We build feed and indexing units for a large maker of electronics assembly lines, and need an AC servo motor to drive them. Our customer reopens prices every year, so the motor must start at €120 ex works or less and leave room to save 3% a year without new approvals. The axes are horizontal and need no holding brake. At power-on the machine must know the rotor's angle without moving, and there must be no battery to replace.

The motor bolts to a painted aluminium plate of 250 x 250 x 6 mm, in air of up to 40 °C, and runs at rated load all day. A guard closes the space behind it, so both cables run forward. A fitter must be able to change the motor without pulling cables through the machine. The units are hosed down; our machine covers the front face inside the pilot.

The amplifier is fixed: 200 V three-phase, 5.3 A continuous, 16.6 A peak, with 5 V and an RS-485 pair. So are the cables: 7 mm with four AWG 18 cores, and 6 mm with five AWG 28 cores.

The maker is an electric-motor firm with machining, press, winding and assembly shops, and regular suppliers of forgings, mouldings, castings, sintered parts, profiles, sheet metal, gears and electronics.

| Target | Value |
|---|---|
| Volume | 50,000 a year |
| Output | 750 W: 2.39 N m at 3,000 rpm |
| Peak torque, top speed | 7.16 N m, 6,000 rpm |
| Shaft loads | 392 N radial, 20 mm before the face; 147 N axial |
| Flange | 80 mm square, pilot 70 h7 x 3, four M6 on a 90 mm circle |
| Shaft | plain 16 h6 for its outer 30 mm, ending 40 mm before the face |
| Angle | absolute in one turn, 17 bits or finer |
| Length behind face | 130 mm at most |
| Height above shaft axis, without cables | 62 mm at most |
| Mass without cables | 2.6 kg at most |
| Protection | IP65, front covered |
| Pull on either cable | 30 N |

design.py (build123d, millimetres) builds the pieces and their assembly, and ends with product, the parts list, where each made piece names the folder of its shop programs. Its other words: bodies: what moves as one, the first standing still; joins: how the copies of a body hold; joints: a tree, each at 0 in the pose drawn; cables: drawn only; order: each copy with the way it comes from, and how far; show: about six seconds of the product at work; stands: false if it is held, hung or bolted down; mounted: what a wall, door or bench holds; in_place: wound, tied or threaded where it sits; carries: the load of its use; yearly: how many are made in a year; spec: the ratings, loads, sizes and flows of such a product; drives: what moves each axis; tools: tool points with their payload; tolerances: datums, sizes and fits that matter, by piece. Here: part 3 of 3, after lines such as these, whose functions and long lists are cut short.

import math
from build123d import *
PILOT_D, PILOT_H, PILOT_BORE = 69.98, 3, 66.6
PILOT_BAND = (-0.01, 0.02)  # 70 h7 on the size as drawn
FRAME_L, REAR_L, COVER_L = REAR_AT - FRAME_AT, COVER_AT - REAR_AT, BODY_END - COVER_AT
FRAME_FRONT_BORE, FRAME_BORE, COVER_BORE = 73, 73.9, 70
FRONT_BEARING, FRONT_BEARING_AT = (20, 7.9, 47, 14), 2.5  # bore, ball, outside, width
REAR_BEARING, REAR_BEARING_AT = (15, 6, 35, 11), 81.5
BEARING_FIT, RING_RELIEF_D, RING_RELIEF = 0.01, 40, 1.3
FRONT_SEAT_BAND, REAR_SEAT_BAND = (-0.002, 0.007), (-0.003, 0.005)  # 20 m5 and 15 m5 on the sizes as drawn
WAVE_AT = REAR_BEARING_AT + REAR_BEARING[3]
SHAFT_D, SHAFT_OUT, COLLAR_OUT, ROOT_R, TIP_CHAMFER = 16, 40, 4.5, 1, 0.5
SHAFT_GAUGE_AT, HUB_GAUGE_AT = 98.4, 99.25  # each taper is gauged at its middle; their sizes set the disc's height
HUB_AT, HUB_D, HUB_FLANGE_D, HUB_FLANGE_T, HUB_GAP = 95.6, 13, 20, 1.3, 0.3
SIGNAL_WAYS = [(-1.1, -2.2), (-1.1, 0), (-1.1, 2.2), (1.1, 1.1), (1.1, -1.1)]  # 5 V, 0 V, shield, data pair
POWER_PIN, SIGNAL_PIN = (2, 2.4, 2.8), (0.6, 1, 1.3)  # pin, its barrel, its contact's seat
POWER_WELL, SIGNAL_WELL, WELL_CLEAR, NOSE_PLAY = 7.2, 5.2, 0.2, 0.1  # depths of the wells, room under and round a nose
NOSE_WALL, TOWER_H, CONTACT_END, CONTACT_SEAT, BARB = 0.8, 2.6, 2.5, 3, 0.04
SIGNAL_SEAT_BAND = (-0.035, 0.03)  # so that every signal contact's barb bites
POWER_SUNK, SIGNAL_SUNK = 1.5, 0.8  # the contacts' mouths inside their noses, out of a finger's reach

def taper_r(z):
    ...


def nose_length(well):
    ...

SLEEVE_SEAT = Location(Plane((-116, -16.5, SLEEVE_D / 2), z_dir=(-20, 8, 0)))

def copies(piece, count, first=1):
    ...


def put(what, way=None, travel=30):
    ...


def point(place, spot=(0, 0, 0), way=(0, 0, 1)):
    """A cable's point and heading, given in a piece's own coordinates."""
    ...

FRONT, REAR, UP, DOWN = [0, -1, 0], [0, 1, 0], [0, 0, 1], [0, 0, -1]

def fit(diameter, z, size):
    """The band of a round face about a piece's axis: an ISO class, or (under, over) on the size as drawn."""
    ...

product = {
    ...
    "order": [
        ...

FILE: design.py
        {"group": "rear end", "steps": [
            put("Rear bracket-1"), put("Dowel-2", FRONT, 10), put("Dowel-3", REAR, 10), put("@power socket", UP, 20),
            put("Earth lug-1", FRONT, 15), put("Lock washer-4", FRONT, 15), put("Earth screw-1", FRONT, 20),
            put("Shim-1", FRONT, 20), put("Wave washer-1", FRONT, 20), put("Rear O-ring-1", FRONT, 10), put("Cover O-ring-1", REAR, 10)]},
        {"group": "encoder board", "steps": [put("Encoder board-1"), put("Read head-1", FRONT, 5), put("Board header-1", REAR, 5)]},
        {"group": "encoder socket", "steps": [put("Encoder socket-1"), put(copies("Signal pin", 5), DOWN, 15)]},
        {"group": "cover", "steps": [put("Encoder cover-1"), put("@encoder socket", UP, 15)]},
        {"group": "power contacts", "steps": [put("Power insert-1"), put(copies("Power contact", 4), UP, 15)]},
        {"group": "power plug", "steps": [
            put("Power hood-1"), {"put": ["Power bush-1"], "path": [[0, 5, 0], [0, 0, -15]]}, put("Power crimp ring-1", DOWN, 15),
            put(copies("Power spacer", 2), UP, 18), put("@power contacts", DOWN, 15), put("Power gasket-1", DOWN, 12)]},
        {"group": "signal contacts", "steps": [put("Encoder insert-1"), put(copies("Signal contact", 5), UP, 10)]},
        {"group": "encoder plug", "steps": [
            put("Encoder hood-1"), put("Encoder crimp ring-1", FRONT, 12), put("Encoder bush-1", FRONT, 12),
            put(copies("Encoder spacer", 2), UP, 18), put("@signal contacts", DOWN, 10), put("Encoder gasket-1", DOWN, 10)]},
        put("Frame-1"), put("Stator key-1", UP, 10),
        put("@stator", REAR, 65),  # the frame is heated to 180 C, and the stator drops in along the key with 0.18 of play
        {"put": ["Front potting-1"], "in_place": "poured"}, {"put": ["Rear potting-1"], "in_place": "poured"},
        put("@rotor", FRONT, 95), put("@rear end", REAR, 30), put(copies("Body screw", 4), REAR, 95),
        put("Encoder carrier-1", REAR, 12), put("Encoder hub-1", REAR, 12), put("Hub screw-1", REAR, 12),
        put("Code disc-1", REAR, 12),  # centred by its track to 0.003 on the turning shaft, then cured
        put("@encoder board", REAR, 10), put(copies("Board screw", 2), REAR, 20), put("Lead plug-1", UP, 15),
        put("@cover", REAR, 20), put(copies("Cover screw", 4), REAR, 25),
        put("Warning sign-1", UP, 10),
        put("@power plug", UP, 15), put("@encoder plug", UP, 15),
        put([*copies("Power plug screw", 2), *copies("Encoder plug screw", 2)], UP, 25),
        put("Cable sleeve-1", point(SLEEVE_SEAT)[2], 20),
    ],
    "show": [{"move": {"shaft": 90}, "seconds": 0.8}, {"move": {"shaft": -90}, "seconds": 1.2},
             {"move": {"shaft": 1440}, "seconds": 2.5, "steady": True}, {"move": {"shaft": 0}, "seconds": 1.5}],
    "carries": [{"on": ["Shaft-1"], "newtons": 392}, {"on": ["Shaft-1"], "newtons": 147, "way": REAR}],
    "tolerances": {
        "Shaft": {"features": [
            fit(SHAFT_D, -SHAFT_OUT / 2, "h6"),
            fit(FRONT_BEARING[0] + BEARING_FIT, FRONT_BEARING_AT, FRONT_SEAT_BAND),
            fit(REAR_BEARING[0] + BEARING_FIT, WAVE_AT, REAR_SEAT_BAND),
            fit(2 * taper_r(SHAFT_GAUGE_AT), SHAFT_GAUGE_AT, "js6")]},
        "Encoder hub": {"features": [fit(2 * taper_r(HUB_GAUGE_AT), HUB_GAUGE_AT - HUB_AT, "JS7")]},
        "Front bracket": {"features": [fit(PILOT_D, -PILOT_H / 2, PILOT_BAND)]},
        "Frame": {"features": [fit(FRAME_BORE, FRAME_L / 2, "JS7")]},
        "Encoder insert": {"features": [
            {"at": [*way, SIGNAL_SUNK + CONTACT_SEAT / 2 - nose_length(SIGNAL_WELL)], "d": SIGNAL_PIN[2], "size": SIGNAL_SEAT_BAND} for way in SIGNAL_WAYS]},
    },
    "stands": False,
    "mounted": ["Front bracket-1"],
    "spec": {
        "grams": 2300, "volts": 200, "watts": 750,
        "ip": 65,  # but for the shaft opening and the face screws inside the pilot, which the driven machine covers
        "mates": [["Front bracket-1", "PCD 90"]],
        "loads": [{"joint": "shaft", "newton_metres": 7.16}],
    },
}
